Hello,

We run aerial inspection crews for power lines and pipelines. Our sites have no runway and are too far apart for an ordinary multicopter. We want a four-rotor tail-sitter drone: electric, unarmed, taking off and landing upright on its tail, and flying level on wings in between. We need 50 a year.

It carries our daylight and infrared gimbal camera under its belly. The camera weighs 450 g and takes 12 V, 8 W. Its base is 62 mm across with three M3 holes on a 44 mm circle, and its tilt axis lies 79.5 mm below the mounting face. On some flights 3 kg of other equipment comes along, in a box of up to 140 x 75 x 70 mm.

With the camera alone it should hover for 9 minutes on no more than 2.7 kW. Our chargers are for 44.4 V packs. Cruise should be 120 km/h or more.

Ready to fly with the camera, it may weigh 13 kg at most, since one person carries it. Fully assembled, it must fit a vehicle bay of 1,200 x 950 x 950 mm.

It stands unaided on ground sloping up to 10 degrees and takes touchdowns at 0.8 m/s. It works in showers and dew, and in full sun at 40 °C. The crew must be able to change the battery and the payload with one hand tool.

Two safety points. A separate radio must be able to stop the rotors even if the main processor hangs. On the ground, the crew must be able to cut the drives off from the battery by hand.

Your workshop and suppliers, as we understand, cover machining, sheet and tube work, composites, moulding, casting, polymer printing, rubber, painting and circuit boards, so the choice of methods is yours.

Regards,
Head of Flight Operations

The designer's answer:

**Loads from the brief**

I estimate 9.7 kg empty, 10.15 kg with the camera and 13.15 kg with 3 kg more, which is 129 N. Three cases size the structure:

- Full thrust: 59 N a rotor at 9,300 rpm, an estimate to be tested.
- A 2 g pull-up with the wings carrying everything: 129 N a wing.
- A tilted touchdown on one foot: 13.15 kg at 0.8 m/s is 4.2 J. If leg and pad give 8 mm as a spring, the peak is about 2 x 4.2 / 0.008 = 1 kN.

At 14.6 kg, the upper mass below, the last two grow by 11%.

**Rotors, feet and battery: where they go**

| Choice | Taken | Alternative | Why it loses |
|---|---|---|---|
| Rotor pattern | X, 430 mm square, 770 mm over the discs | Plus, same arm length | 2 x (304 + 170) = 948 mm in a 950 mm bay, and the arms take the tail surfaces' places |
| Propeller | 340 mm | 457 mm on a 480 mm square, for less hover power | 937 mm wide, and about 11 mm from tip to hull instead of 34 |
| Feet | On the four tail surfaces | Four feet under the hull at radius 100 mm | Tips at 7.6 degrees |
| Battery | In the nose | In the middle bay | Centre of gravity moves back about 90 mm, behind the neutral point |

The vertical surfaces put their feet 223 mm from the axis and the horizontal ones 262 mm. The nearest tipping edge is then 170 mm out. With the payload the centre of gravity stands about 532 mm up, so the aircraft tips at 17.7 degrees. On a 10 degree slope with the camera alone, 100 N x (170 / 522 x cos 10° - sin 10°) = 15 N of side wind topples it, which a fresh breeze can give. The feet must stand further out, within the 950 mm bay, by a tipping sum for a wind limit still to be agreed; everything from legs to longerons must be sized for the higher load.

I estimate the neutral point at y 420 to 440 mm from the tail outlet, and the centre of gravity at 446, or 456 with payload. The payload bay therefore sits at y 400 to 590, close to balance.

**Carrying thrust and touchdown**

Each rotor sits 304 mm out on a 25 x 1 mm aluminium tube, held 49 mm deep in a central hub. At the outer bolt hole, radius 64 mm, the moment is 59 x 240 mm = 14.2 N m. Over 331 mm³ that is 43 MPa.

Each leg is a printed surface over a 4 mm 7075 tang, held by two M4 bolts 40 mm apart in double shear. One kilonewton at 262 mm puts 1,000 x 212 / 40 = 5.3 kN on each bolt. Between two separate crosses, these opposed forces would bend four spacers: 1.3 kN x 15 mm = 20 N m on each, or about 430 MPa over a spacer's 46 mm³, and even 6061-T6 yields near 275 MPa. Short spacers to the hub would see about 210 MPa before their screws are tightened. The fin cross is therefore one milled piece: both sets of forked arms stand on a round core, 57 mm outside and 39 mm inside, that seats directly on the hub. The core bends at 262 N m at most, and over 13,500 mm³ that is 19 MPa.

Four M4 tie screws hold the cross. The farthest sees about 1,000 x 234 / 82.5 = 2.8 kN of tension, or 320 MPa over 8.8 mm², half of what a class 8.8 screw yields at. The seat then takes 7.1 kN near the foot; if only a tenth of its 1,290 mm² bears, that is 55 MPa. Drop tests must show that it holds.

One piece weighs 0.124 kg more than two crosses on spacers, which would move the centre of gravity 4 mm back, and balance has little to spare. A 73 g brass weight in the nose's tip, round the pitot tube, offsets that: 0.124 kg x 318 mm and 0.073 kg x 539 mm are both 39 kg mm. Brass leaves the compass nearby alone. The wider legs will need more weight there. The load then crosses the 2 mm 7075 rear frame to four 8 mm square longerons, which carry the bending forward at 262 N m / (2 x 102 mm) = 1.3 kN each.

**Wings on a removable spar**

The wings span 754 mm and sweep forward. Each has a 12 x 1 mm 7075 tube that slides into a sleeve through the hull, held by one M3 bolt. At the root, 129 N x 115 mm = 14.8 N m, and over 88 mm³ that is 169 MPa. Anti-rotation pins sit at different places left and right, so a wing fits its own side only.

**Skins that grow in the sun**

The plastic shells are fixed to the longerons at y 596, and their rear edge is 403 mm away. A 40 K rise lengthens them 403 x 87e-6 x 40 = 1.4 mm more than the aluminium, and printing tolerance of 0.3% adds 1.2 mm. The tail seam is therefore a sliding lap with a 3 mm gap.

**How 50 a year are made**

Most skins have their own shape and run at 50 to 200 pieces a year. Moulds or composite tools for each would serve very few parts, so I print them. I have not costed this.

| Pieces | Material | Process | What it asks of the shape |
|---|---|---|---|
| Fuselage skins, wings, tail surfaces, pylons, nacelles, spinners, grilles, liners | PA12 | Powder printing, paint | 1.2 to 1.6 mm main walls, openings for powder |
| Battery and payload trays, arming and nose brackets | PA12 | Powder printing | Flat floor, printed level |
| Hub, fin cross, motor mounts | 6061-T6 | Milling | Rounded inside corners |
| Spinner backplates | 6061-T6 | Turning | Round steps |
| Nose weight | Brass | Turning | A plain cone with a bore |
| Rear and wing frames, tangs | 7075-T6 | Laser-cut sheet | Flat |
| Other frames, deck, shelves, side and motor plates | 6061-T6 | Laser-cut sheet | Flat |
| Pylon spars, wing sleeve, longerons | 6061-T6 | Sawn, drilled in jigs | Constant section |
| Wing spars | 7075-T6 | Sawn, drilled in a jig | Constant section |
| Landing pads, battery pad and bumper | EPDM | Cut from sheet | Flat |
| Two circuit boards | FR4 | Board supplier | Coated against dew |

**Rotor and camera drives**

| Axis | Needed | Available |
|---|---|---|
| Each rotor, hover | 0.84 N m; 1.06 with 3 kg; estimates at 11.6 and 14.6 kg, the upper masses below | 1.15 N m rated, 1.7 peak |
| Camera tilt | 0.2 kg ball, 5 mm off balance: 0.01 N m | 0.03 N m rated, 0.08 peak |
| Camera pan | Its axis lies level in hover: 0.29 kg of yoke and ball, 5 mm off balance: 0.014 N m | The same |

The rotor motors are bought outrunners without gearing, each on two 8 x 16 x 5 mm bearings. Their 250 rpm/V gives 11,100 rpm unloaded at 44.4 V, above the 9,300 I need. Air enters round the spinner, passes the motor, and leaves through a 3 mm ring seam and the hollow pylon.

**Energy, stopping and cables**

A 12 Ah pack at 44.4 V holds 533 Wh. Nine minutes at 2.7 kW takes 405 Wh, or 76%. Brief peaks of about 175 A set the 250 A terminals and the two 125 A fuses side by side.

Motor power loops through a red plug in the belly. Pulling it opens the feed to all four drives. Motor signals pass a gate that stays open only while a separate stop receiver holds its line high, and the processor cannot overrule it.

Three phase wires run from each motor through the pylon behind its spar. One 28 mm grommet serves two motors. A motor plug, 19.3 mm across its corners, passes it beside the other motor's wires.

**Assembly and field service**

1. Rear frame, longerons, hub and fin cross.
2. Height sensor, tail cone, tangs and tail surfaces.
3. Deck with power board, arming bracket, speed controllers.
4. Pylons with their drives, then avionics.
5. Shells, bonded together beforehand, slide on from the front.
6. Wings, grilles, belly fairing, payload, hatch, battery, nose, propellers.

The payload tray comes out after two hatch screws and two thumb screws, the battery after four nose screws and two thumb screws. All six screws take the same 2 mm key. Both trays mate their plugs as they go home.

**Check against the brief**

| Target | Verdict |
|---|---|
| Camera; 3 kg box of 140 x 75 x 70 mm | Both fit: the camera on its M3 holes with 12 V, 1.2 A; the box in 160 x 84 x 79 mm. Lifting 3 kg isn't shown: rated torque is 8% above an estimate, so measure it hot, or fit a stronger motor |
| Hover at 2.7 kW for 9 min | Not shown: a new pack keeps 24% after 405 Wh, but hover power and an aged pack are to be tested |
| 120 km/h | To be tested once the lift below is worked out; I expect about 140 |
| 13 kg with camera | Likely: 10.15 to 11.6 kg by estimate, before the wider legs and their nose weight; to be weighed |
| 1,200 x 950 x 950 mm | Met: 1,088 x 828 x 770 mm, pitot tube and turning blades included |
| 10 degree slope | Not met in wind: it tips at 17.7 degrees in still air, but a fresh breeze can topple it on the slope |
| 0.8 m/s touchdown | Not shown: the sums above cover the cross's core and tie screws at 1 kN; forks, tangs and their bolts, rear frame and screw preload are to be worked out, then the whole leg drop-tested |
| Showers, 40 °C sun | Not shown: the seam can close at a 51 K rise, which dark paint in full sun can reach; it needs a wider gap or lighter paint. Rain to be tested |
| One hand tool | Met for both trays, with a 2 mm key; a box's own M4 fixings must turn by hand or by that key |
| Independent stop, cut-off by hand | Provided; stop to be tested |
| 50 a year | Methods suit it; not costed |

Weak spots still open:

- The aluminium structure may bring the mass to about 11.6 kg, and 14.6 with payload. Thrust over weight then falls from 1.83 to 1.65.
- With 3 kg aboard, hover takes about 4 kW and lasts about 6 minutes; the brief sets no time for this.
- The wings total only 0.065 m². Alone they would need a lift coefficient of 2.3 at 120 km/h with the camera, and 2.9 with 3 kg more, so pylons, tailplanes, body and thrust must share the load. Their shares are still to be worked out, and the wings enlarged if these fall short.
- The centre of gravity may lie as little as 6 mm ahead of the neutral point; the balance must be worked out at 11.6 kg and the nose weight set to suit.
- The legs have no springs. One kilonewton on a 26 x 6 mm pad is 6.4 MPa over its full section, and more at its rounded point, so the stronger legs need broader pads or springs before the drop tests.
- Motor bearings have shields only; rubber-sealed ones must be fitted.
- There is no contactor, so the plug is pulled once the rotors stand. The buyer must be asked whether it has to cut them while they turn.

I have yet to draw the wider stance, with the stronger legs and further nose weight that it needs, into the model that follows. The seam's gap or paint, the pads or springs, and the sealed bearings are still to be changed there too. All this holds up the release: no crew gets an aircraft without it.

design.py (build123d, millimetres) builds the pieces and their assembly, and ends with product, the parts list, where each made piece names the folder of its shop programs. Its other words: bodies: what moves as one, the first standing still; joins: how the copies of a body hold; joints: a tree, each at 0 in the pose drawn; flexible: thin and springy; cables: drawn only; order: each copy with the way it comes from, and how far; show: about six seconds of the product at work; yearly: how many are made in a year; spec: the ratings, loads, sizes and flows of such a product; drives: what moves each axis; tools: tool points with their payload; balances: it walks, flies, swims or balances. Part 1 of 4:

FILE: design.py
"""Four-rotor tail-sitter with forward-swept wings, unarmed, with a gimbal camera in its bay.

The airframe's pieces share one datum: x to the right wing, y forward from the tail outlet, z up from the thrust line.
Pylons, fins and wings are drawn with their span along x; nacelle pieces with the rotor's axis along z.
"""

import functools
import math
from bisect import bisect

from build123d import *


AXIS_Z = 365.7  # thrust line above the floor, in level flight
FAR = 300  # reach of a cut that goes right through

WALL = 1.6
GAP, BOND = 0.3, 0.2  # play beside a printed piece, and a bond line
LIP = 2 * WALL + GAP  # depth of a lap joint below the skin
LAP, TAIL_LAP = 15, 12
SEAM_GAP = 3  # the tail's seam slides: the shells print to 1.2 and in the sun grow 1.4 more than the longerons
FULLNESS = 2.6  # exponent of the oval sections
HULL = [  # y, half width, bottom, top
    (-10, 62, -74, 74), (100, 77, -89, 89), (190, 84, -96, 96), (270, 87, -97, 97), (380, 90, -99, 101), (470, 92, -99, 107), (580, 92, -98, 109),
    (660, 90, -95, 106), (735, 85, -89, 100), (820, 75, -76, 88), (880, 63, -64, 73), (930, 49, -51, 52), (968, 34, -38, 30), (992, 18, -24, 11), (1000, 7, -13, 1)]
TAIL_Y, NOSE_Y, TIP_Y = 190, 735, HULL[-1][0]  # seams and tip
MID_Y = 476  # one more seam, so that each shell fits the printer
FACETS = [(0, 25, 17, 23), (32, 38, 39, 42), (135, 70, 78, 78), (TAIL_Y, 90, 103, 92), (262, 104, 116, 94)]  # y; flats at the side, on top, on the diagonal
STEP_Y = FACETS[-1][0]
SCALLOP_R, SCALLOP = 26, 6  # cut-back of the outlet's rim
LINE, LINE_DEPTH = 1.2, 0.5  # panel lines
FLANK_LINES = [[(254, -46), (532, -42), (550, -28), (NOSE_Y - 6, -28)], [(250, -16), (471, -16), (471, 35), (250, 35)], [(206, 44), (322, 44)]]  # y, z
FORE_LINES = [FLANK_LINES[0], [(496, 34), (568, 42)], [(496, -60), (592, -60), (588, -75), (560, -86)], [(614, -32), (598, -59), (644, -67)],
              [(482, -17), (557, -19), (564, -25)], [(488, 18), (488, 29), (514, 31), (510, 22)], [(716, 6), (NOSE_Y - 6, 6)]]
HATCH_LINES_Y = (414, 558, 646)
NOSE_LINES = [[(760, -34), (870, -34), (960, -14)], [(NOSE_Y + 6, 35), (811, 29), (856, 7), (930, -4)], [(832, -31), (837, 13)],
              [(NOSE_Y + 18, 7), (807, 7), (828, 2)], [(762, 30), (760, 11)], [(871, 1), (873, -30)]]
COVER_D, FORE_COVER, NOSE_COVER, PYLON_COVER = 8, (523, -11), (825, -42), (168, 242)  # small round covers
CONE_LINES = [[(36, -19), (36, 19)], [(40, -19), (184, -38)], [(150, -31), (150, 36)], [(118, -27), (118, -14), (147, -12)], [(153, -12), (184, -9)],
              [(153, -21), (163, -23), (167, -32)], [(184, -13), (174, -18), (174, -33)]]
HATCH = [(310, 130), (326, 44), (462, 44), (504, 62), (690, 62), (690, 130)]  # y, z
HATCH_LEDGE, HATCH_PLAY = 7, 0.4
HATCH_STRAY = 0.006  # hatch and shells each print to 0.3%, so the seam widens away from the screws, to 2.6 at the front
TONGUE_W, TONGUE = 30, 6
HATCH_SCREW_X, HATCH_SCREW_Y, HATCH_SEAT_Z, HATCH_HEAD_Z = 20, 329, 93, 97
GRILLE_Y, GRILLE_Z, GRILLE_L, GRILLE_H = 358, 9, 204, 31  # centre and size of the insert
GRILLE_X, GRILLE_T, GRILLE_BEVEL, GRILLE_PITCH = 80, 3, 5, 190  # seat, thickness, flare of the recess, screws
SLATS, SLAT_PITCH, SLAT_GAP, SLAT_BAYS = 8, 3.2, 1.6, 4
PORT_Y, PORT_Z, PORT_L, PORT_H, PORT_DEPTH = 222, -35, 48, 40, 8
PORT_X, PORT_LEAN = 82.5, 15  # the skin under the port's centre, and its lean
VENT_Y, VENT_L, VENT_W, VENT_PITCH, VENT_ANGLE = 281, 26, 15, 19, 46  # shoulder vents ahead of the upper pylons
BELLY_Y, BELLY_Z, BELLY_HALF, BELLY_FLARE = (196, 486), -108, 33, 17
BELLY_SCREWS = [(x, y) for x in (-23, 23) for y in (262, 396)]
BELLY_SEAT_Z, BELLY_VENT_Y = -103.5, 244
BELLY_GILLS = [[(221, -104), (230, -104), (227, -97), (215, -97)], [(233, -104), (246, -104), (240, -97), (230, -97)]]  # y, z: vents in the fairing's flanks
ARMING_Y, WELL_Y, WELL_HALF = 438, (409, 467), 27  # the arming plug in its well, with room for a finger on each side
BUTTONS = {"safety": (-17, 457), "power": (17, 457)}  # the two switches, in the same well
CLIPS, NOSE_CLIPS = [(530, 10), (640, 10), (703, 13)], [(812, 16), (866, 16)]  # y, and 32nds of a turn from the keel: they hold the nose's lead
CLIP_INSET, CLIP_W, CLIP_WALL, CLIP_THROAT, NOSE_LEAD = 6.5, 5, 1.2, 2.4, 3
NOSE_SCREW_Y, NOSE_PAD = NOSE_Y + 7.5, 4.6
PROBE_D, PROBE_Z, PROBE_OUT = 4, -6, 12  # pitot tube in the tip
STATIC_Y, STATIC_Z, STATIC_D, NIPPLE_X = 912, -24, 2, 44  # static ports

# Lifting surfaces: span, trailing edge, leading edge, thickness, height
FOIL_WALL, EDGE = 1.2, 2.6  # skin, and thickness of a trailing edge
WEB_T, WEB_AT = 1, 0.45  # spanwise web, and its share of the chord from the trailing edge
WING = [(104, 485, 644, 22, 5), (358, 648, 734, 6.5, -6), (377, 663, 724, 4, -7)]
WING_ROOT = [(72, 479, 712, 32, 6), (91, 479, 690, 29, 6), (WING[0][0], 483, 652, 24, 5)]
FIN = [(38, 46, 174, 14, 0), (223, -76, 42, 10, 0), (353, 6, 21, 3.2, 0)]
TAILPLANE = [(38, 34, 166, 14, 0), (262, -76, 34, 10, 0), (414, -24, -9, 3.2, 0)]
FIN_ROOT = [(30, 28, 166, 19, 0), (105, 28, 166, 19, 0)]
FIN_SEAT = 6  # height of the root fairings
PYLON = [(40, 48, 254, 34, 0), (300, 141, 251, 29, 0)]
PYLON_GAP = 1.2  # under a pylon's root: its spar alone places it, and print, screws and paint stray by 1.06
FIN_LINE = [(34, 62), (118, 94)]  # y, span
FIN_PANELS = [[(-36, 187), (-6, 186), (-14, 160)], [(0, 134), (23, 139), (30, 152), (12, 188), (14, 215)]]
WING_LINES = [[(511, 134), (567, 221)], [(527, 143), (573, 214)], [(620, 291), (662, 350)]]
PYLON_LINE_Y, FOIL_LINE_DEPTH = 215, 0.3
PYLON_LINES = [[(155, 104), (155, 152), (146, 159), (94, 152)], [(158, 158), (162, 176), (180, 200), (180, 232), (147, 235)],
               [(200, 255), (200, 246), (212, 246)], [(219, 246), (234, 246), (234, 255)], [(240, 116), (240, 241)]]
PYLON_RIBS = [(76, 100), (175, 179), (252, 290)]
AIR_WAY = [(136, 4.5), (146, 9.5), (156, 10.5)]  # y, half width: for air and phase wires, from a nacelle into its pylon
AIR_EXIT_Y, AIR_EXIT_W, PHASE_Y = (111, 157), 19, 150  # from a pylon into the tail; the wires run behind the spar
PAD_T, PAD_W, PAD_DEPTH, PAD_ROOT_W, PAD_ROOT = 6, 26, 9, 20, 11
SHOE = [(PAD_DEPTH, PAD_W, 9.4), (22, 28, 9.4), (44, 14, 6)]  # height over the foot, width, thickness: holds a pad
FOOT_DRAIN_OUT, FOOT_DRAIN_UP = 25, 6  # a drain on each side of a shoe: along the trailing edge, and above it
TANG_DRAIN_D = 2  # from the bottom of a tang's pocket into the room beside it

# Rotors
ROTOR_OFFSET = 215
ROTOR_R = ROTOR_OFFSET * math.sqrt(2)
ARM_ANGLES = (45, -45, -135, 135)  # rotors 1 to 4, from +x toward +z
BLADE_ANGLES = (-6, -1, -4, -3)  # where each first blade stands
HANDS = (-1, 1, -1, 1)  # 1 turns anticlockwise, seen from the front
CONE = [(50, 3), (87, 18), (130, 32.5), (165, 41), (195, 44)]  # y, radius
COWL = [CONE[-1], (215, 43.8), (240, 41.4), (262, 36)]
SEAM_Y, NACELLE_R = CONE[-1]
NACELLE_WALL, COWL_LAP, COWL_LUG_W, COWL_PAD_R = 1.3, 14, 16, 40.4
COWL_SLOT, COWL_LINE_Y, CONE_LINE_Y = 3, (208, 252), (172, 192)  # the ring seam is open: the motor's air leaves there
DRAIN_D = 3  # in each cone's tip, which is its lowest point on the ground
COWL_SCREW_Y, COWL_HEAD_R = SEAM_Y + 9, 43.7
PROP_HUB_D, PROP_HUB_H, WASHER_T = 28, 16, 1.6
BLADE = [  # radius, chord, angle, thickness, sweep, height
    (10, 12, 62, 8, 0, 8), (27, 17, 60, 7, 0, 8.5), (45, 34, 48, 5.4, 0, 13), (68, 45, 37, 4.6, 0, 14), (100, 40, 27, 3.4, 0, 10),
    (135, 28, 21, 2.4, -1, 6), (160, 16, 18, 1.6, -3, 3), (170, 6, 17, 1, -7, -3)]
SPINNER = [(0, 27), (12, 25.5), (23, 21), (33, 13.5), (40, 5)]  # height, radius
SPINNER_WALL, BLADE_SLOT_W, BLADE_SLOT_H = 1.6, 19, 22
BACKPLATE_D, BACKPLATE_T, BACKPLATE_RIM, BACKPLATE_PILOT = 54, 3, 1.5, 50.6
MOTOR_D, MOTOR_H, MOTOR_SEAT, MOTOR_STUD, MOTOR_BASE = 62, 51, 66, 32, 7  # outrunner 5225
SPINNER_Z, SPINNER_BOSS = MOTOR_SEAT + BACKPLATE_RIM + 0.3, 5
STATOR_D, STATOR_H, MOTOR_PCD = 52, 25, 30
BASE_WINDOW_R, BASE_WINDOW_W = 26, 6.5
DRIVE_PIN_D, DRIVE_PIN_L, DRIVE_PIN_PITCH, DRIVE_HOLE_D = 3, 7, 16, 3.2  # on the motor's seat: they key the backplate and the propeller
SHAFT_D, SHAFT_PLAY, MOTOR_THREAD = 8, 0.04, 13
BEARING_D, BEARING_W, BEARING_Z = 16, 5, (2, 40)  # 688

SPAR_Y, SPAR_D, SPAR_WALL, SPAR_PLAY = 175, 25, 1, 0.1
SOCKET_R, HUB_R, HUB_W, HUB_T, HUB_BORE, HUB_FILLET, PILOT_BORE = 21, 70, 29, 34, 39, 18, 20
SPAR_BOLTS, TIE_R, TIE_TAP = (31, 64), 24, 12  # the outer bolts hold the rear frame to the hub close beside the longerons
SLIT_R, SLIT_W = 36, 1.5  # the sockets are slit, so that the outer bolts clamp the spars
MOUNT_W, MOUNT_BACK, MOUNT_FACE, MOUNT_ARM_T, MOUNT_ARM_W, MOUNT_FILLET = 29, -14.5, 19, 6, 9.8, 5.5
MOUNT_X, MOUNT_STOP, MOUNT_PIN, MOUNT_SCREW_R = (-28, 8), 6, -14, 35.5
MOUNT_ANGLES = (60, 180, 300)
MOTOR_PLATE_T, MOTOR_PLATE_D, MOTOR_PLATE_BORE = 4, 44, 17
MOTOR_Y = SPAR_Y + MOUNT_FACE + MOTOR_PLATE_T
SPAR_L = round(ROTOR_R + MOUNT_STOP - SOCKET_R)
CROSS_Y, CROSS_T, CROSS_D, CROSS_BORE, CROSS_R, CROSS_FILLET = (96, 136), 10, 57, 39, 55.5, 3.5
FORK_W, FORK_R, FORK_CHEEKS = 4.2, 42.5, (3, 6)  # each arm is a fork: its slot, the centre of the slot's end, the plain and the tapped cheek
TANG_T, TANG_BOLT_R, TANG_BOLT_D, TANG_SWEEP = 4, 50, 4.2, 0.65
TANG = [(43, 94), (43, 148), (57, 148), (84, 112), (200, 16), (200, -1), (50, 94)]  # span, y
TANG_WINDOWS = [[(56, 112), (60, 100), (85, 84), (91, 94), (73, 110), (58, 130)], [(108, 67), (154, 37), (157, 41), (113, 75)]]
FIN_SCREWS, FIN_SCREW_Z = [(100, 80), (178, 24)], 5.2  # hold a fin on its tang, from outside
ACCESS_D = 7.6
PLATE_T, REAR_FRAME_T = 1.5, 2
MID_FRAME_Y, WING_FRAME_Y, NOSE_FRAME_Y = MID_Y + 9, 596, NOSE_Y + LAP - PLATE_T
CONE_SCREWS = [(sx * x, sz * z) for x, z in ((75, 22), (24, 86)) for sx in (1, -1) for sz in (1, -1)]
BAR, BAR_X, BAR_Z, BAR_TAP = 8, 51, 55.5, 12  # longerons
BAR_Y = TAIL_Y + REAR_FRAME_T
BAR_L = WING_FRAME_Y - BAR_Y
DECK_Z = -BAR_Z + BAR / 2 + PLATE_T  # its upper face
DECK_Y, DECK_SCREWS_Y = (239, WING_FRAME_Y), (246, 400, 472)
DECK_TAB_X, DECK_TAB_W = 33, 16
SIDE_X, SIDE_Y, SIDE_SCREWS_Y = BAR_X + BAR / 2, (254, 346), (262, 338)
SHELF_Z, SHELF_Y, SHELF_SCREWS_Y = BAR_Z + BAR / 2, (266, 310), (274, 302)
SLEEVE_D, SLEEVE_BORE, WING_SPAR_D, WING_SPAR_WALL = 15, 12.2, 12, 1
WING_SPAR_Y, WING_SPAR_Z, WING_SPAR_X = WING_FRAME_Y + PLATE_T + SLEEVE_D / 2, 3, (12, 180)
WING_BOLT_X, WING_PIN_D, WING_PIN_L = 34, 4, 24
WING_PINS_Y = (535, 525)  # right and left differ, so that a wing fits its own side only
RAIL_X, RAIL_Y, TRAY_Z, TRAY_T, TRAY_HALF = 51, 630, DECK_Z - PLATE_T, 3, 55.6  # the battery's tray, in the nose
TRAY_Y, TRAY_WALL_X, TRAY_WALL_T, TRAY_TOP, TRAY_TIP = (604, 846), 49, 2, 12, 36
HANDLE_W, HANDLE_L, HANDLE_T = 88, 30, 7
LATCH_X, LATCH_Z, EAR_T = 62, -9, 4
BAY_Y, BAY_HALF, BAY_STRUT, HANG_Y, HANG_W = (400, 590), 45, 10, 506, 14  # the payload's tray hangs under the hatch, near the centre of gravity
PEGS, PEG_D, PEG_IN = [(-18, 490), (18, 490)], 8, 10
TIE_DOWNS = [(x, y) for x in (-34, 34) for y in (450, 578)]  # M4, for the payload

# Equipment
BATTERY, BATTERY_Y, BATTERY_PLAY = (88, 200, 100), 668, 4  # size, rear face, room for a long pack
BATTERY_PAD_T, BUMPER_T, BUMPER_TOP = 2, 5, 23  # rubber under it and behind it
LEAD_WINDOW = ((-28, 28), (-34, 11))  # behind the pack, for its leads
STRAP_W, STRAP_T, STRAPS_Y = 20, 1.4, (706, 812)
POWER_PLUG, POWER_PITCH, POWER_NOSE = (30, 14, 20), 15, 10  # two-pole 8 mm anti-spark plug and socket
POWER_EAR, POWER_EAR_PITCH = 10, 38
GRIP = [(0, 7), (6, 7), (9, 5), (15, 5), (19, 8), (22, 8)]  # height, half thickness: the arming plug's waist
BRACKET_Z, BRACKET_FOOT, BRACKET_WEB, BRACKET_SCREWS_Y = -88, 3.5, 3, (416, 460)  # arming bracket
ESC, ESC_Y, ESC_Z, ESC_PITCH = (14, 76, 34), 300, 21, 60
MOTOR_PLUG, MOTOR_PLUG_IN, MOTOR_PLUG_Z, PHASE_PITCH, PLUG_GRIP = (7, 15, 18), 5, 5, 5, 0.04
FEED_PLUG, FEED_PLUG_Y, FEED_PITCH = (8, 15, 16), 6, 7.2
GROMMET_X, PHASE_Z = 51.5, 6  # one grommet on each side: a motor's plug, 19.3 across its corners, passes beside the other motor's wires
UNIT_TAP, FLANGE_T = 6, 2
BOARD_T, STANDOFF_D, STANDOFF_L = 1.6, 4.2, 8
POWER_BOARD, POWER_BOARD_Y, POWER_BOARD_Z = (90, 124), 342, DECK_Z - STANDOFF_L  # size, centre, and the face toward the deck
POWER_HOLES = [(x, y) for x in (-40, 40) for y in (-56, 56)]
FEED_X, FEEDS_Y, FEED_WIRE_HOLE = 39, (354, 365, 376, 387), 3  # pigtails to the speed controllers
FEED_POLES = {"plus": FEED_PITCH / 2, "minus": -FEED_PITCH / 2}  # across a feed plug, in its own frame: plus lies at its key
TERMINALS, TERMINAL_H = {"battery": (25, -12), "arming": (10, 48)}, 8  # pairs of M6 press-fit terminals for 250 A, either side of the middle
TERMINAL_ROWS, TERMINAL_PITCH, TERMINAL_HOLE = 5, 2.54, 1.475  # their square of pins, in the plated holes of the REDCUBE standard
MOTOR_WIRE, POWER_WIRE = 4.4, 6  # 12 and 8 AWG, silicone
POWER_SOCKETS = {"flight controller": (-14, -57), "computer": (12, -57), "payload": (40, 1), "power switch": (-40, 1)}
DAMPER_D, DAMPER_H, DAMPER_TAP, DAMPER_WAIST = 10, 13, 4, (6, 4)  # four of 3 N/mm under 0.2 kg: 39 Hz, against 108 Hz of the rotors in hover
DAMPERS = [(x, y) for x in (-30, 30) for y in (248, 377)]
AVIONICS_Z, AVIONICS_Y, AVIONICS_HALF = DECK_Z + DAMPER_H, (242, 383), 36  # clear of the spar bolts as they are drawn
CONTROLLER, CONTROLLER_Y, CONTROLLER_Z, CONTROLLER_PITCH = (84, 54), 345, AVIONICS_Z + STANDOFF_L, 30.5  # the usual 30.5 mm square, M3
CONTROLLER_SOCKETS = {"motor 1": (24, 22), "motor 2": (8, 22), "motor 3": (-8, 22), "motor 4": (-24, 22), "power": (-37, 5), "safety switch": (-37, -12),
                      "height sensor": (-6, -22.5), "computer": (-20, -22.5), "nose": (37, 9), "stop receiver": (26, -22.5)}
COMPUTER, COMPUTER_Y, COMPUTER_PITCH = (76, 50, 12), 282, 40
SINK_H, SINK_FINS, SINK_PITCH, SINK_FIN, SINK_POST = 12, 12, 4, 1.2, 6  # fins along the fuselage; under the fan 15 W warm them by 20 K
COMPUTER_PORTS = {"supply": (-31, -17), "radio": (-31, 0), "flight controller": (-31, 17), "fan": (31, -8), "payload": (31, 14)}
RISER_Y = (232, 390)  # where leads come up, behind and ahead of the avionics
SATNAV_D, SATNAV_H, SATNAV_Y, SATNAV_Z, SATNAV_TILT = 44, 14, 922, 12, 45  # in the nose, tilted to see the sky in hover and on the wings
AIR_DATA, AIR_DATA_Y = (24, 28, 12), 962
NOSE_BRACKET_X, NOSE_BRACKET_Y, NOSE_BRACKET_HALF, NOSE_BRACKET_T = 37, 925, 15, 3
NOSE_WEIGHT_R, NOSE_WEIGHT_L, NOSE_WEIGHT_BORE = (18, 13), 12, PROBE_D + 4  # rear and front radius; in the tip, round the pitot tube
RADIO, RADIO_AT, RECEIVER, RECEIVER_AT = (46, 30, 11), (-14, 288), (20, 30, 8), (28, 288)
UNIT_PITCH = 20  # of the screws under the small units
SHELF_PORTS = [(RADIO_AT[0] - 13, RADIO_AT[1]), RECEIVER_AT]
SENSOR, SENSOR_EARS = (32, 19, 14), 45  # laser height sensor, and the angle of its ears on the cross
BAY_PLUG, BAY_PLUG_PITCH, BAY_SOCKET_H, BAY_PLUG_H, BAY_NOSE = (24, 10), 33, 12, 7, 8
BAY_MATED = BAY_SOCKET_H + 0.5 + BAY_PLUG_H  # from flange to flange
BAY_PLUG_Y, BAY_Z, NOSE_PLUG_Z = 425, DECK_Z + BAY_MATED, 74
CAMERA_D, CAMERA_Y, CAMERA_PCD, CAMERA_PLAY = 62, 541, 44, 0.5
CAMERA_BASE_H, CAMERA_DROP, BALL_D, BALL_W = 37, 79.5, 58, 47  # the tilt axis lies so far under the tray
CAMERA_GRAMS = {"base": 160, "yoke": 90, "ball": 200}

# Screws: head across, head high, key
CAP = {2.5: (4.5, 2.5, 2), 3: (5.5, 3, 2.5), 4: (7, 4, 3)}  # ISO 4762
BUTTON = {3: (5.7, 1.65, 2), 4: (7.6, 2.2, 2.5)}  # ISO 7380
SUNK = {3: (6.72, 1.86, 2), 4: (8.96, 2.48, 2.5)}  # ISO 10642
CLEAR = {2.5: 2.9, 3: 3.4, 4: 4.5}
INSERT_D, INSERT_L, CLINCH_D = 4, 4, 4.2
LEAD_IN, MOUNT_LEAD_IN = 0.5, 0.3

# Spring pin through a motor mount, ISO 8752
SPRING_PIN_D = 4  # nominal diameter: that of the drilled hole
SPRING_PIN_L = 30  # length
SPRING_PIN_WALL = 0.8  # wall thickness
SPRING_PIN_CHAMFER = 0.75  # length of the tapered ends
SPRING_PIN_SLOT = 0.48  # slot width, fitted

# Safety switch and power switch
PANEL_PUSH_BUTTON_BARREL = 12  # barrel thread, major diameter
PANEL_PUSH_BUTTON_HEAD = 14  # head diameter
PANEL_PUSH_BUTTON_HEAD_H = 1.5  # head height
PANEL_PUSH_BUTTON_BUTTON = 9  # button diameter
PANEL_PUSH_BUTTON_RAISE = 0.3  # how far the button stands above the head
PANEL_PUSH_BUTTON_TRAVEL = 1.5  # button travel
PANEL_PUSH_BUTTON_THREAD_L = 12  # threaded length behind the panel's front
PANEL_PUSH_BUTTON_DEPTH = 18  # depth behind the panel's front, without the tabs
PANEL_PUSH_BUTTON_TABS = [[-2.5, 0], [2.5, 0]]  # tabs' places, x and y
PANEL_PUSH_BUTTON_LAMP_TABS = [[0, -3], [0, 3]]  # two more, on lit sizes
PANEL_PUSH_BUTTON_TAB_L = 5  # tab length
PANEL_PUSH_BUTTON_NUT = 14  # nut across flats
PANEL_PUSH_BUTTON_PANEL = 2  # panel thickness for which the nut is drawn
PANEL_PUSH_BUTTON_RING = 11  # diameter of the light ring, on lit sizes

# Fan on the computer's heat sink
FAN_S = 40  # side of the square frame
FAN_T = 10  # depth of the frame
FAN_P = 32  # pitch of the four screw holes
FAN_HOLE = 3.5  # screw hole
FAN_BORE = 37.4  # air duct's inner diameter
FAN_HUB = 21  # rotor hub's diameter
FAN_BLADES = 7  # blades
FAN_ARMS = 3  # struts that hold the motor
FAN_ARM = 2  # depth of the struts

# Grommet round the phase wires of two motors
RUBBER_GROMMET_HOLE = 35  # hole in the panel
RUBBER_GROMMET_T = 2  # panel thickness
RUBBER_GROMMET_BORE = 28  # bore, for the cable
RUBBER_GROMMET_OD = 42  # flange diameter
RUBBER_GROMMET_F = 2.2  # flange thickness, each side
RUBBER_GROMMET_H = 6.4  # height over all
RUBBER_GROMMET_SKIN = 0  # skin that closes the bore at the outer face, 0 if open

UP = (Align.CENTER, Align.CENTER, Align.MIN)
DOWN = (Align.CENTER, Align.CENTER, Align.MAX)
SIDES = (1, -1)


# ---------------------------------------------------------------- shapes that several pieces share

def facing(point, way):
    """The place at point whose z looks along way."""
    return Plane(origin=point, z_dir=way).location


def block(x, y, z):
    """A box between the given limits."""
    x, y, z = sorted(x), sorted(y), sorted(z)
    return Solid.make_box(x[1] - x[0], y[1] - y[0], z[1] - z[0], Plane(origin=(x[0], y[0], z[0])))


def slab(y0, y1):
    return block((-FAR, FAR), (y0, y1), (-FAR, FAR))


def rod(d, point, way, length):
    return Solid.make_cylinder(d / 2, length, Plane(origin=point, z_dir=way))


def outline(points, grow=0.0):
    wire = Wire.make_polygon(points)
    return Face(wire.offset_2d(grow, kind=Kind.INTERSECTION) if grow else wire)


def across(points, grow=0.0):
    """A side view (y, z), drawn right through the fuselage."""
    return Solid.extrude(outline([(-FAR, y, z) for y, z in points], grow), (2 * FAR, 0, 0))


def panel_line(points):
    """A thin wall along a line of the side view."""
    line = Wire.make_polygon([(-FAR, y, z) for y, z in points], close=False)
    if len(points) == 2:
        side = (line.tangent_at(0).cross(Vector(LINE / 2, 0, 0)))
        rim = Wire.make_polygon([line @ 0 + side, line @ 1 + side, line @ 1 - side, line @ 0 - side])
    else:
        rim = line.offset_2d(LINE / 2)
    return Solid.extrude(Face(rim), (2 * FAR, 0, 0))


def round_cover(centre):
    """A thin wall round a point of the side view."""
    outer, inner = (rod(d, (-FAR, *centre), (1, 0, 0), 2 * FAR) for d in (COVER_D, COVER_D - 2 * LINE))
    return outer - inner


def foil_line(points):
    """A thin wall along a line (y, span) of a fin or pylon."""
    return Rot(0, 90, 0) * panel_line(points)


def along(pitch, axis):
    return [(s * pitch / 2, 0) if axis == "x" else (0, s * pitch / 2) for s in SIDES]


def countersink(place, d=3, depth=8):
    """The room for a countersunk screw whose head lies at place."""
    head, high, _ = SUNK[d]
    rim = [(0, 0, 4), (head / 2 + 0.1, 0, 4), (head / 2 + 0.1, 0, 0.1), (CLEAR[d] / 2, 0, (CLEAR[d] - head) / 2), (CLEAR[d] / 2, 0, -depth), (0, 0, -depth)]
    return place * Solid.revolve(outline(rim), 360, Axis.Z)


def insert_hole(place, depth=INSERT_L + 2):
    return place * rod(INSERT_D, (0, 0, 0), (0, 0, -1), depth)


def eased(rows, x):
    """The other columns of rows at x in the first, on curves that never overshoot."""
    rates = [[(v - u) / (b[0] - a[0]) for u, v in zip(a[1:], b[1:])] for a, b in zip(rows, rows[1:])]
    slopes = [rates[0], *([2 * p * q / (p + q) if p * q > 0 else 0 for p, q in zip(a, b)] for a, b in zip(rates, rates[1:])), [1.3 * r for r in rates[-1]]]
    k = min(max(bisect([row[0] for row in rows], x) - 1, 0), len(rows) - 2)
    h = rows[k + 1][0] - rows[k][0]
    t = (x - rows[k][0]) / h
    return [(1 + 2 * t) * (1 - t) ** 2 * a + t * (1 - t) ** 2 * h * p + t * t * (3 - 2 * t) * b + t * t * (t - 1) * h * q
            for a, b, p, q in zip(rows[k][1:], rows[k + 1][1:], slopes[k], slopes[k + 1])]


def oval(y, inset, count=32):
    """Points (x, z) round the hull at y, inset below the skin, beginning at the keel."""
    slopes = [b - a for a, b in zip(eased(HULL, y - 0.5), eased(HULL, y + 0.5))]
    half, bottom, top = (v - way * inset * math.hypot(1, s) for v, s, way in zip(eased(HULL, y), slopes, (1, -1, 1)))
    turns = [(math.sin(2 * math.pi * k / count), -math.cos(2 * math.pi * k / count)) for k in range(count)]
    reach = [(abs(u) ** FULLNESS + abs(v) ** FULLNESS) ** (-1 / FULLNESS) for u, v in turns]
    return [(half * u * r, (top + bottom) / 2 + (top - bottom) / 2 * v * r) for (u, v), r in zip(turns, reach)]


def lofted(stations, inset):
    rings = [[(x, y, z) for x, z in oval(y, inset)] for y in stations]
    return Solid.make_loft([Wire([Edge.make_spline(ring, periodic=True, parameters=list(range(len(ring) + 1)))]) for ring in rings])


@functools.cache
def hull(inset=0.0):
    """The smooth body from the tail to the nose cap's lap."""
    return lofted(range(-10, 800, 50), inset)


@functools.cache
def nose_hull(inset=0.0):
    stations = [710, 740, 770, 800, 828, 855, 880, 902, 922, 940, 956, 970, 981, 989, 995, TIP_Y]
    return lofted(stations[:-1] if inset else stations, inset)


def facet(y, column):
    """Distance of a flat of the tail from the axis: column 1 at the side, 2 on top, 3 on the diagonal."""
    k = min(max(bisect([row[0] for row in FACETS], y) - 1, 0), len(FACETS) - 2)
    a, b = FACETS[k], FACETS[k + 1]
    return a[column] + (b[column] - a[column]) * (y - a[0]) / (b[0] - a[0])


@functools.cache
def facets(inset=0.0):
    """The eight flats of the tail."""
    rings = []
    for y in (-2, *(row[0] for row in FACETS[1:-1]), STEP_Y + 10):
        a, b, d = (facet(y, k) - 1.1 * inset for k in (1, 2, 3))
        d *= math.sqrt(2)
        corners = [(a, d - a), (d - b, b), (b - d, b), (-a, d - a)]
        rings.append(Wire.make_polygon([(s * x, y, s * z) for s in SIDES for x, z in corners]))
    return Solid.make_loft(rings, ruled=True)


@functools.cache
def skin(inset=0.0):
    """The fuselage behind the nose cap: the hull with the tail's flats."""
    return hull(inset) - (slab(-20, STEP_Y + inset) - facets(inset))


def tail_lap(inset):
    """The section at the tail's seam, drawn straight forward."""
    return Solid.extrude((skin(inset) & slab(TAIL_Y - 5, TAIL_Y)).faces().sort_by(Axis.Y)[-1], (0, TAIL_LAP, 0))


def foil_section(span, trailing, leading, thickness, height, inset, peak):
    peak = peak or leading - 0.38 * (leading - trailing)
    half, edge = thickness / 2, min(EDGE, 0.8 * thickness) / 2
    if inset:
        end = max(edge, inset + 0.6)
        trailing = peak - (peak - trailing) * math.sqrt((half - end) / (half - edge)) + inset
        leading, half, edge = leading - 1.8 * inset, half - inset, end - inset
    side = [(peak - (peak - trailing) * u, edge + (half - edge) * (1 - u * u)) for u in (1, 0.75, 0.5, 0.25, 0)]
    side += [(peak + (leading - peak) * math.sin(t), half * math.cos(t)) for t in map(math.radians, (20, 40, 58, 74))]
    points = [(span, y, height + h) for y, h in side] + [(span, leading, height)] + [(span, y, height - h) for y, h in side[::-1]]
    return Wire([Edge.make_spline(points, parameters=list(range(len(points)))), Edge.make_line(points[-1], points[0])])


def foil(rows, inset=0.0, peak=None):
    """A wing, fin or pylon through its rows; with inset, the room inside it."""
    return Solid.make_loft([foil_section(*row, inset, peak) for row in rows], ruled=True)


def between(a, b, share):
    return tuple(u + (v - u) * share for u, v in zip(a, b))


def web(rows):
    """A thin wall along the span, through its rows."""
    line = [(span, trailing + WEB_AT * (leading - trailing)) for span, trailing, leading, *_ in rows]
    rim = [(x, y + WEB_T, -30) for x, y in line] + [(x, y, -30) for x, y in line[::-1]]
    return Solid.extrude(outline(rim), (0, 0, 60))


def spindle(rows, inset=0.0):
    """A body of revolution about z through rows (height, radius)."""
    curve = [(r - inset, 0, z) for z, r in rows]
    ends = [curve[-1], (0, 0, rows[-1][0]), (0, 0, rows[0][0]), curve[0]]
    return Solid.revolve(Face(Wire([Edge.make_spline(curve), *(Edge.make_line(a, b) for a, b in zip(ends, ends[1:]))])), 360, Axis.Z)


def turned_to(angle):
    """Swings x about the thrust line, toward z."""
    return Rot(0, -angle, 0)


POD = Pos(ROTOR_R, 0, 0) * Rot(-90, 0, 0)  # a nacelle on its pylon
FIN_ANGLES = (90, -90, 0, 180)
PORT = Pos(PORT_X, PORT_Y, PORT_Z) * Rot(0, 90 + PORT_LEAN, 0)
CONE_SEATS = [facing((x, TAIL_Y, z), (0, 1, 0)) for x, z in CONE_SCREWS]
HATCH_SEATS = [Pos(s * HATCH_SCREW_X, HATCH_SCREW_Y, HATCH_SEAT_Z) for s in SIDES]
HATCH_HEADS = [seat * Pos(0, 0, HATCH_HEAD_Z - HATCH_SEAT_Z) for seat in HATCH_SEATS]
GRILLES = [Plane(origin=(s * GRILLE_X, GRILLE_Y, GRILLE_Z), x_dir=(0, s, 0), z_dir=(s, 0, 0)).location for s in SIDES]
GRILLE_SEATS = [grille * Pos(s * GRILLE_PITCH / 2, 0, 0) for grille in GRILLES for s in SIDES]
BELLY_SEATS = [facing((x, y, BELLY_SEAT_Z), (0, 0, -1)) for x, y in BELLY_SCREWS]
BELLY_HEADS = [seat * Pos(0, 0, BELLY_SEAT_Z - BELLY_Z) for seat in BELLY_SEATS]
NOSE_SEATS = [Plane(origin=(x, NOSE_SCREW_Y, z), x_dir=(0, 1, 0), z_dir=way).location
              for (x, z), way in zip(oval(NOSE_SCREW_Y, NOSE_PAD, 4), ((0, 0, -1), (1, 0, 0), (0, 0, 1), (-1, 0, 0)))]
NOSE_HEADS = [seat * Pos(0, 0, NOSE_PAD - 0.4) for seat in NOSE_SEATS]
LATCH_SEATS = [facing((s * LATCH_X, NOSE_FRAME_Y, LATCH_Z), (0, 1, 0)) for s in SIDES]
COWL_SEATS = [Rot(0, 0, a) * Plane(origin=(COWL_PAD_R, 0, COWL_SCREW_Y), x_dir=(0, 0, 1), z_dir=(1, 0, 0)).location for a in (0, 120, 240)]
COWL_HEADS = [seat * Pos(0, 0, COWL_HEAD_R - COWL_PAD_R) for seat in COWL_SEATS]
TANG_BOLTS = [facing((TANG_BOLT_R, y + CROSS_T / 2, -FORK_W / 2 - FORK_CHEEKS[0]), (0, 0, -1)) for y in CROSS_Y]
FIN_HEADS = [Pos(r, y, FIN_SCREW_Z) for r, y in FIN_SCREWS]
NOSE_PLUG_SEATS = [facing((x, NOSE_Y + LAP + BAY_MATED, NOSE_PLUG_Z), (0, -1, 0)) for x, _ in along(BAY_PLUG_PITCH, "x")]
NOSE_BRACKET_SEATS = [facing((s * NOSE_BRACKET_X, NOSE_BRACKET_Y, PROBE_Z - 3), (0, -1, 0)) for s in SIDES]


# ---------------------------------------------------------------- fuselage

def fin_seat(angle):
    """All that lies under the root of the tail surface at that angle."""
    column = 2 if angle % 180 else 1
    a, b = FACETS[1], FACETS[2]
    line = [(a[column] + FIN_SEAT + (b[column] - a[column]) * (y - a[0]) / (b[0] - a[0]), y, -30) for y in (0, 175)]
    return Solid.extrude(outline([(0, 0, -30), *line, (0, 175, -30)]), (0, 0, 60))


def make_tail_cone():
    rear, front = TANG[0][1] - 11, TANG[2][1] + 2
    slot = outline([(r, y - (r - TANG[2][0]) * TANG_SWEEP, -TANG_T / 2 - GAP) for r, y in ((43, rear), (43, front), (100, front), (100, rear))])
    with BuildPart() as room:
        add(skin(WALL))
        add([slab(TAIL_Y - 3, TAIL_Y + 1) - facets(14), *(rod(9, (x, TAIL_Y + 1, z), (0, -1, 0), 20) for x, z in CONE_SCREWS)], mode=Mode.SUBTRACT)  # flange and screw bosses
    with BuildPart() as way:  # for a pylon's air and wires
        with BuildSketch(Plane.YZ.offset(55)), Locations((sum(AIR_EXIT_Y) / 2, 0)):
            RectangleRounded(AIR_EXIT_Y[1] - AIR_EXIT_Y[0], AIR_EXIT_W, 4)
        extrude(amount=50)
    with BuildPart() as cone:
        add(skin() & slab(0, TAIL_Y))
        add([panel_line(line) - facets(LINE_DEPTH) for line in CONE_LINES], mode=Mode.SUBTRACT)
        add([turned_to(angle) * (foil(FIN_ROOT) & fin_seat(angle)) for angle in FIN_ANGLES])  # root fairings
        add(room.part, mode=Mode.SUBTRACT)
        add(tail_lap(WALL + GAP) - tail_lap(LIP) - block((-FAR, FAR), (TAIL_Y - 1, STEP_Y), (PORT_Z - PORT_H / 2 - 7, PORT_Z + PORT_H / 2 + 7)))  # the aft shell slides on it; open at the ports
        add([rod(2 * SCALLOP_R, (0, SCALLOP - SCALLOP_R, -FAR), (0, 0, 1), 2 * FAR),
             *(turned_to(angle) * Solid.extrude(slot, (0, 0, TANG_T + 2 * GAP)) for angle in FIN_ANGLES),
             *(turned_to(angle) * bolt * rod(ACCESS_D, (0, 0, 0), (0, 0, 1), 90) for angle in FIN_ANGLES for bolt in TANG_BOLTS),  # under the pylons' roots
             *(turned_to(angle) * opening for angle in ARM_ANGLES for opening in (rod(SPAR_D + 3 * GAP, (60, SPAR_Y, 0), (1, 0, 0), 50), way.part)),
             *(rod(BUTTON[4][0] + 1.4, (x, TAIL_Y, z), (0, -1, 0), 4) for x, z in BARS),  # clear of the longerons' screws
             *(insert_hole(seat) for seat in CONE_SEATS)], mode=Mode.SUBTRACT)
    return cone.part


def port_tub(grow, depth):
    """The tapered body of a port, on the right flank."""
    with BuildPart() as tub:
        for z, flare in ((-depth, -depth / 5), (10, 2)):
            with BuildSketch(Plane(PORT).offset(z)):
                RectangleRounded(PORT_H + 2 * (grow + flare), PORT_L + 2 * (grow + flare), 6 + grow + flare)
        loft()
    return tub.part


def both_flanks(shape):
    return [shape, shape.mirror(Plane.YZ)]


def grille_recess():
    """Bevelled recess, seat and window of a grille, in the grille's frame."""
    with BuildPart() as recess:
        for z, flare in ((GRILLE_T, GAP), (GRILLE_T + 12, GAP + GRILLE_BEVEL)):
            with BuildSketch(Plane.XY.offset(z)):
                RectangleRounded(GRILLE_L + 2 * flare, GRILLE_H + 2 * flare, 2 + flare / 2)
        loft()
        with BuildSketch():
            RectangleRounded(GRILLE_L + 2 * GAP, GRILLE_H + 2 * GAP, 2 + GAP / 2)
        extrude(amount=GRILLE_T)
        with BuildSketch():
            RectangleRounded(GRILLE_PITCH - 12, GRILLE_H - 4, 2)
        extrude(amount=-6)
    return recess.part


def clip_place(y, k):
    """The middle of a clip for the nose's lead, with x along the lead and z toward the skin."""
    (x, z), (skin_x, skin_z) = oval(y, CLIP_INSET)[k], oval(y, 0)[k]
    return Plane(origin=(x, y, z), x_dir=(0, 1, 0), z_dir=(skin_x - x, 0, skin_z - z)).location


def lead_clip():
    """The lead snaps in between two jaws."""
    with BuildPart() as clip:
        with BuildSketch(Plane.YZ):
            with Locations((0, CLIP_INSET / 2)):
                SlotCenterToCenter(CLIP_INSET, NOSE_LEAD + 2 * CLIP_WALL, rotation=90)
            Circle(NOSE_LEAD / 2, mode=Mode.SUBTRACT)
            Polygon(*((s * half, z) for s in SIDES for half, z in ((CLIP_THROAT / 2, 0), (CLIP_THROAT / 2, -NOSE_LEAD / 2), (NOSE_LEAD / 2, -NOSE_LEAD))[::-s]), align=None, mode=Mode.SUBTRACT)
        extrude(amount=CLIP_W / 2, both=True)
    return clip.part


def shoulder_vent(side):
    rear, front = VENT_Y - VENT_L / 2, VENT_Y + VENT_L / 2
    near, far = (VENT_PITCH - VENT_W) / 2, (VENT_PITCH + VENT_W) / 2
    corners = [(rear, near), (front, near), (front, near + 4), (rear + VENT_L / 4, far), (rear, far)]
    return Solid.extrude(outline([(85, y, side * t) for y, t in corners]), (30, 0, 0))


def well(grow=0.0):
    with BuildSketch() as shape, Locations((0, sum(WELL_Y) / 2)):
        RectangleRounded(2 * (WELL_HALF + grow), WELL_Y[1] - WELL_Y[0] + 2 * grow, 5 + grow)
    return shape.sketch


def make_aft_shell():
    end = MID_Y + LAP
    hatch_bosses = [seat * block((-5, 5), (-14, 5), (-INSERT_L - 3, 15)) for seat in HATCH_SEATS]
    with BuildPart() as bosses:
        add([grille * block((-GRILLE_L / 2 - 7, GRILLE_L / 2 + 7), (-GRILLE_H / 2 - 6, GRILLE_H / 2 + 6), (-2, 20)) for grille in GRILLES])
        add([seat * rod(9, (0, 0, -INSERT_L - 3), (0, 0, 1), 10) for seat in GRILLE_SEATS])
        add([*hatch_bosses, *both_flanks(port_tub(2, 5))])
    with BuildPart() as belly_ways:  # to the arming plug and to the belly's vent
        with BuildSketch(Plane.XY.offset(BELLY_Z)):
            add(well())
            with Locations((0, BELLY_VENT_Y + 66)):
                RectangleRounded(30, 60, 8)
        extrude(amount=24)
    with BuildPart() as room:
        add(skin(WALL))
        add([across(HATCH, 4), slab(MID_Y - 4, 2 * end)], mode=Mode.SUBTRACT)  # thicker round the hatch and at the lap
        add(hull(LIP) & slab(STEP_Y + 20, end + 1))
        add(bosses.part, mode=Mode.SUBTRACT)
    with BuildPart() as shell:
        add(skin() & slab(TAIL_Y + SEAM_GAP, end))
        add([panel_line(line) - skin(LINE_DEPTH) for line in FLANK_LINES], mode=Mode.SUBTRACT)
        add((across(HATCH) + slab(MID_Y, end + 2)) - hull(WALL + GAP), mode=Mode.SUBTRACT)  # rebates for the hatch and the fore shell
        add([seat * rod(9, (0, 0, 0), (0, 0, -1), 12) for seat in BELLY_SEATS])
        add(room.part, mode=Mode.SUBTRACT)
        add([across(HATCH, -HATCH_LEDGE).cut(*hatch_bosses).fuse(*(seat * block((-5.4, 5.4), (-5.4, 5.4), (0, 16)) for seat in HATCH_SEATS)),
             *(grille * grille_recess() for grille in GRILLES),
             *both_flanks(port_tub(0, 12)),
             *(turned_to(angle) * shoulder_vent(s) for angle in (VENT_ANGLE, 180 - VENT_ANGLE) for s in SIDES),
             belly_ways.part,
             *(insert_hole(seat) for seat in (*GRILLE_SEATS, *HATCH_SEATS, *BELLY_SEATS))], mode=Mode.SUBTRACT)
    return shell.part


def make_fore_shell():
    end, hatch_end = NOSE_Y + LAP, HATCH[-1][0]
    with BuildPart() as bosses:
        for s in SIDES:
            add(block((s * 76, s * 110), (WING_SPAR_Y - SLEEVE_D / 2, WING_SPAR_Y + 10), (WING_SPAR_Z - 10, WING_SPAR_Z + 10)))  # holds the sleeve and stops the frame
            add(block((s * RAIL_X, s * (TRAY_HALF + 3)), (RAIL_Y, NOSE_FRAME_Y), (TRAY_Z - 3, TRAY_Z + TRAY_T + 3)))  # the battery's rails
            add(block((s * RAIL_X, s * 110), (RAIL_Y, NOSE_FRAME_Y), (TRAY_Z - 3, TRAY_Z - 1)))
            add(block((s * (LATCH_X - 5), s * 110), (NOSE_FRAME_Y - 9, NOSE_FRAME_Y), (LATCH_Z - 5, LATCH_Z + 5)))
        add([seat * block((-12, NOSE_FRAME_Y - NOSE_SCREW_Y), (-7, 7), (-INSERT_L - 3, 10)) for seat in NOSE_SEATS])
        add([clip_place(*clip) * lead_clip() for clip in CLIPS])
    with BuildPart() as room:
        add(hull(WALL) & slab(MID_Y - 1, end + 1))
        add([across(HATCH, 4) & slab(MID_Y + LAP + 1, end), slab(NOSE_Y - 4, end + 2)], mode=Mode.SUBTRACT)
        add(hull(LIP) & slab(MID_Y - 1, end + 1))
        add(both_flanks(foil(WING_ROOT, 2) & block((0, WING[0][0] - 2), (max(WING_PINS_Y) + 8, 720), (-30, 30))))
        add(bosses.part, mode=Mode.SUBTRACT)
    with BuildPart() as shell:
        add(hull() & slab(MID_Y, end))
        add([wall - hull(LINE_DEPTH) for wall in (*map(panel_line, FORE_LINES), round_cover(FORE_COVER))], mode=Mode.SUBTRACT)
        add((across(HATCH) + slab(NOSE_Y, end + 2)) - hull(WALL + GAP), mode=Mode.SUBTRACT)  # rebates for the hatch and the nose cap
        add(both_flanks(foil(WING_ROOT)))
        add(room.part, mode=Mode.SUBTRACT)
        add([across(HATCH, -HATCH_LEDGE) + (across(HATCH, 0.1) & slab(MID_Y - 1, MID_Y + LAP + 1)),
             block((-TONGUE_W / 2 - 1, TONGUE_W / 2 + 1), (hatch_end - 10, hatch_end + 10), (80, 120)) & hull(WALL - 0.1),  # takes the hatch's tongue
             rod(SLEEVE_D + 2 * BOND, (-FAR, WING_SPAR_Y, WING_SPAR_Z), (1, 0, 0), 2 * FAR),
             *(rod(WING_PIN_D + GAP, (0, y, WING[0][4]), (s, 0, 0), FAR) for s, y in zip(SIDES, WING_PINS_Y)),
             rod(CAMERA_D + 4, (0, CAMERA_Y, 0), (0, 0, -1), FAR),
             block((-TRAY_HALF - GAP, TRAY_HALF + GAP), (RAIL_Y - 1, end), (TRAY_Z, TRAY_Z + TRAY_T + 0.5)),
             *(seat * block((NOSE_Y - NOSE_SCREW_Y, 10), (-5.3, 5.3), (0, 10)) for seat in NOSE_SEATS),  # notches clock the nose cap
             *(insert_hole(seat) for seat in (*NOSE_SEATS, *LATCH_SEATS))], mode=Mode.SUBTRACT)
    return shell.part

def make_nose_cap():
    nipples = [rod(STATIC_D + 2, (s * NIPPLE_X, STATIC_Y, STATIC_Z), (s, 0, 0), 20) for s in SIDES]
    with BuildPart() as room:
        add(nose_hull(WALL) & slab(NOSE_Y - 1, TIP_Y - 8))
        add([seat * block((NOSE_Y - NOSE_SCREW_Y + 0.5, 7), (-5, 5), (0, 10)) for seat in NOSE_SEATS], mode=Mode.SUBTRACT)  # pads under the screws
        for seats, (dx, dz) in ((NOSE_PLUG_SEATS, (0, 30)), (NOSE_BRACKET_SEATS, (30, 0))):  # bosses
            for x, y, z in (seat.position for seat in seats):
                add(block((x - math.copysign(4.5, x), x + math.copysign(4.5 + dx, x)), (y, y + INSERT_L + 3), (z - 4.5, z + 4.5 + dz)), mode=Mode.SUBTRACT)
        add([*nipples, *(clip_place(*clip) * lead_clip() for clip in NOSE_CLIPS)], mode=Mode.SUBTRACT)
    with BuildPart() as cap:
        add(nose_hull() & slab(NOSE_Y, TIP_Y + 1))
        add(room.part, mode=Mode.SUBTRACT)
        add([wall - nose_hull(LINE_DEPTH) for wall in (*map(panel_line, NOSE_LINES), round_cover(NOSE_COVER))], mode=Mode.SUBTRACT)
        add([*(countersink(head) for head in NOSE_HEADS), *(insert_hole(seat) for seat in (*NOSE_PLUG_SEATS, *NOSE_BRACKET_SEATS)),
             rod(STATIC_D, (-FAR, STATIC_Y, STATIC_Z), (1, 0, 0), 2 * FAR)], mode=Mode.SUBTRACT)
        with Locations(facing((0, TIP_Y - 8, PROBE_Z), (0, -1, 0))):
            CounterSinkHole((PROBE_D + GAP) / 2, PROBE_D / 2 + 2, 10, 90)
    return cap.part


def make_hatch():
    rim = [(y - HATCH_STRAY * (y - HATCH_SCREW_Y), z) for y, z in HATCH]
    end, edge = HATCH[-1][0], rim[-1][0] - HATCH_PLAY
    with BuildPart() as room:
        add(hull(WALL))
        add([seat * block((-5, 5), (-5, 5), (0, 15)) for seat in HATCH_SEATS], mode=Mode.SUBTRACT)
    with BuildPart() as tongue:
        add(block((-TONGUE_W / 2, TONGUE_W / 2), (end - 16, end + TONGUE), (80, 120)) & hull(WALL / 2))
        add([hull(LIP + 0.4), slab(edge - 1, end + 10) - hull(WALL + 0.4)], mode=Mode.SUBTRACT)
    with BuildPart() as hatch:
        add(hull() & across(rim, -HATCH_PLAY))
        add(room.part, mode=Mode.SUBTRACT)
        add([slab(y, y + LINE) - hull(LINE_DEPTH) for y in HATCH_LINES_Y], mode=Mode.SUBTRACT)
        add(tongue.part)
        add([countersink(head) for head in HATCH_HEADS], mode=Mode.SUBTRACT)
    return hatch.part


def belly_tub(inset):
    rear, front = BELLY_Y
    with BuildPart() as tub:
        for z, half, y0, y1 in ((BELLY_Z + inset, BELLY_HALF, rear + 22, front - 16), (BELLY_Z + 22, BELLY_HALF + BELLY_FLARE, rear, front)):
            with BuildSketch(Plane.XY.offset(z)), Locations((0, (y0 + y1) / 2)):
                RectangleRounded(2 * (half - inset), y1 - y0 - 3 * inset, 14 - inset)
        loft()
    return tub.part


def make_belly_fairing():
    with BuildPart() as fairing:
        add(belly_tub(0))
        add(belly_tub(WALL), mode=Mode.SUBTRACT)
        add([seat * rod(10, (0, 0, 0), (0, 0, 1), BELLY_SEAT_Z - BELLY_Z - 1) for seat in BELLY_SEATS])
        with BuildSketch(Plane.XY.offset(BELLY_Z)):
            add(well(WALL))
        extrude(amount=16)
        add(hull(-GAP), mode=Mode.SUBTRACT)
        with BuildSketch(Plane.XY.offset(BELLY_Z)):
            add(well())
            with Locations((0, BELLY_VENT_Y)), GridLocations(9, 0, 3, 1):
                SlotOverall(36, 6, rotation=90)
        extrude(amount=16, mode=Mode.SUBTRACT)
        add([*map(across, BELLY_GILLS), *(countersink(head) for head in BELLY_HEADS)], mode=Mode.SUBTRACT)
    return fairing.part


def make_grille():
    bay = (GRILLE_PITCH - 12) / SLAT_BAYS
    with BuildPart() as grille:
        with BuildSketch():
            RectangleRounded(GRILLE_L, GRILLE_H, 2)
            with GridLocations(bay, SLAT_PITCH, SLAT_BAYS, SLATS):
                Rectangle(bay - 1.5, SLAT_GAP, mode=Mode.SUBTRACT)
        extrude(amount=GRILLE_T)
        add([countersink(Pos(s * GRILLE_PITCH / 2, 0, GRILLE_T)) for s in SIDES], mode=Mode.SUBTRACT)
    return grille.part


def port_liner():
    with BuildPart() as liner:
        add(port_tub(-BOND, PORT_DEPTH) & skin(0.2))
        add(port_tub(-BOND - WALL, PORT_DEPTH - WALL), mode=Mode.SUBTRACT)
        with BuildSketch(Plane(PORT)), GridLocations(0, 6, 1, 5):
            SlotOverall(20, 3)
        extrude(amount=-PORT_DEPTH - 1, mode=Mode.SUBTRACT)
    return liner.part


def make_right_port_liner():
    return port_liner()


def make_left_port_liner():
    return mirror(port_liner(), Plane.YZ)


# ---------------------------------------------------------------- wings, fins and pylons

def wing(pin_y):
    root = WING[0][0]
    with BuildPart() as room:
        add(foil([between(WING[0], WING[1], -0.01), between(WING[0], WING[1], 0.9)], FOIL_WALL))
        for x0, x1 in ((root - 5, root + 8), (WING_SPAR_X[1] - 12, WING_SPAR_X[1] + 3)):  # ribs round the spar
            add(block((x0, x1), (WING_SPAR_Y - 14, WING_SPAR_Y + 14), (-30, 30)), mode=Mode.SUBTRACT)
        add(block((root - 5, root + WING_PIN_L / 2 + 2), (pin_y - 6, pin_y + 6), (-30, 30)), mode=Mode.SUBTRACT)
        add(web([between(WING[0], WING[1], -0.02), WING[1]]), mode=Mode.SUBTRACT)
    with BuildPart() as panel:
        add(foil(WING))
        add([foil_line(line) - foil(WING, FOIL_LINE_DEPTH) for line in WING_LINES], mode=Mode.SUBTRACT)
        add(room.part, mode=Mode.SUBTRACT)
        add(rod(WING_SPAR_D + 2 * BOND, (0, WING_SPAR_Y, WING_SPAR_Z), (1, 0, 0), WING_SPAR_X[1]), mode=Mode.SUBTRACT)
        add(rod(WING_PIN_D + GAP, (root, pin_y, WING[0][4]), (1, 0, 0), WING_PIN_L / 2), mode=Mode.SUBTRACT)
    return panel.part


def make_right_wing():
    return wing(WING_PINS_Y[0])


def make_left_wing():
    return mirror(wing(WING_PINS_Y[1]), Plane.YZ)


def tail_surface(rows, angle, panels=()):
    """A landing leg: it slides onto its tang, and two screws hold it there."""
    crank, foot = rows[1][:2]
    tip, lower = TANG[5]
    blade = [(r, y, -15) for r, y in TANG]
    lines = [FIN_LINE, [(foot + 48, crank - 3), (foot + 124, crank - 3)], [(foot + 48, crank - 6), (foot + 68, crank - 34)], *panels]
    drains = [Vector(crank, foot + FOOT_DRAIN_UP) + Vector(span - crank, trailing - foot).normalized() * FOOT_DRAIN_OUT for span, trailing, *_ in (rows[0], rows[2])]
    with BuildPart() as room:
        add(foil([rows[0], rows[1], between(rows[1], rows[2], 0.65)], FOIL_WALL))
        add(Solid.extrude(outline(blade, 2.5), (0, 0, 30)) - Solid.extrude(outline(blade, -4), (0, 0, 30)), mode=Mode.SUBTRACT)  # channels for the tang's edges
        add([rod(14, (r, y, -15), (0, 0, 1), 30) for r, y in FIN_SCREWS], mode=Mode.SUBTRACT)
        add(rod(56, (crank, foot, -15), (0, 0, 1), 30), mode=Mode.SUBTRACT)  # behind the landing pad
        add(Solid.extrude(outline([(tip - 4, lower, -15), (crank - 2, foot + 15, -15), (crank + 2, foot + 15, -15), (tip, lower + 2, -15)]), (0, 0, 30)), mode=Mode.SUBTRACT)  # strut from there to the tang
        add(web([between(rows[1], rows[2], 0.05), rows[2]]), mode=Mode.SUBTRACT)
    with BuildPart() as shoe:
        for height, wide, thick in SHOE:
            with BuildSketch(Plane.XZ.offset(-foot - height)), Locations((crank, 0)):
                RectangleRounded(wide, thick, 1.8)
        loft(ruled=True)
    with BuildPart() as surface:
        add(foil(rows))
        add([foil_line(line) - foil(rows, FOIL_LINE_DEPTH) for line in lines], mode=Mode.SUBTRACT)
        add(block((crank - 40, crank + 40), (foot - 1, foot + PAD_DEPTH), (-15, 15)), mode=Mode.SUBTRACT)
        add(shoe.part)
        add([room.part, fin_seat(angle)], mode=Mode.SUBTRACT)
        add(Solid.extrude(outline([(r, y, -(TANG_T + GAP) / 2) for r, y in TANG], BOND), (0, 0, TANG_T + GAP)), mode=Mode.SUBTRACT)
        with Locations((crank, foot + PAD_DEPTH, 0)):
            Box(PAD_ROOT_W + 2 * BOND, 2 * (PAD_ROOT + BOND), PAD_T + 2 * BOND, mode=Mode.SUBTRACT)
        add([countersink(head, depth=9) for head in FIN_HEADS], mode=Mode.SUBTRACT)
        add([rod(DRAIN_D, point, (0, 0, 1), 15) for point in drains], mode=Mode.SUBTRACT)
        add(rod(TANG_DRAIN_D, (tip - 1, lower + TANG_DRAIN_D / 2, 0), (1, 0, 0), 5), mode=Mode.SUBTRACT)
    return surface.part


def make_fin():
    return tail_surface(FIN, FIN_ANGLES[0], FIN_PANELS)


def make_tailplane():
    return tail_surface(TAILPLANE, FIN_ANGLES[2])


def make_landing_pad():
    with BuildPart() as pad:
        with BuildSketch() as shape:
            Polygon((0, -1.5), (PAD_W / 2 + 4, PAD_DEPTH), (-PAD_W / 2 - 4, PAD_DEPTH), align=None)
            fillet(shape.vertices().sort_by(Axis.Y)[0], 9)
            Rectangle(PAD_W, 40, mode=Mode.INTERSECT)
            with Locations((0, PAD_DEPTH + PAD_ROOT / 2)):
                Rectangle(PAD_ROOT_W, PAD_ROOT)
            chamfer(shape.vertices().group_by(Axis.Y)[-1], 1)
        extrude(amount=PAD_T / 2, both=True)
    return pad.part


def make_pylon():
    with BuildPart() as room:
        add(foil(PYLON, FOIL_WALL, SPAR_Y))
        for ribs in PYLON_RIBS:
            add(block(ribs, (SPAR_Y - 17, SPAR_Y + 15), (-30, 30)), mode=Mode.SUBTRACT)
        add(POD * rod(2 * (NACELLE_R + FOIL_WALL) + 1, (0, 0, SPAR_Y), (0, 0, 1), 100), mode=Mode.SUBTRACT)  # closes the tip beside the cowl
    with BuildPart() as pylon:
        add(foil(PYLON, peak=SPAR_Y))
        add([wall - foil(PYLON, FOIL_LINE_DEPTH, SPAR_Y) for wall in (slab(PYLON_LINE_Y, PYLON_LINE_Y + LINE), *map(foil_line, PYLON_LINES), Rot(0, 90, 0) * round_cover(PYLON_COVER))], mode=Mode.SUBTRACT)
        add(room.part, mode=Mode.SUBTRACT)
        add(turned_to(-45) * facets(-PYLON_GAP), mode=Mode.SUBTRACT)  # its root clears a flat of the tail, and the aft shell, which slides under it
        add(POD * spindle(CONE, -BOND), mode=Mode.SUBTRACT)
        add(POD * rod(2 * NACELLE_R + 1, (0, 0, SEAM_Y - 1), (0, 0, 1), 80), mode=Mode.SUBTRACT)
        add(rod(SPAR_D + 2 * BOND, (0, SPAR_Y, 0), (1, 0, 0), ROTOR_R), mode=Mode.SUBTRACT)
    return pylon.part
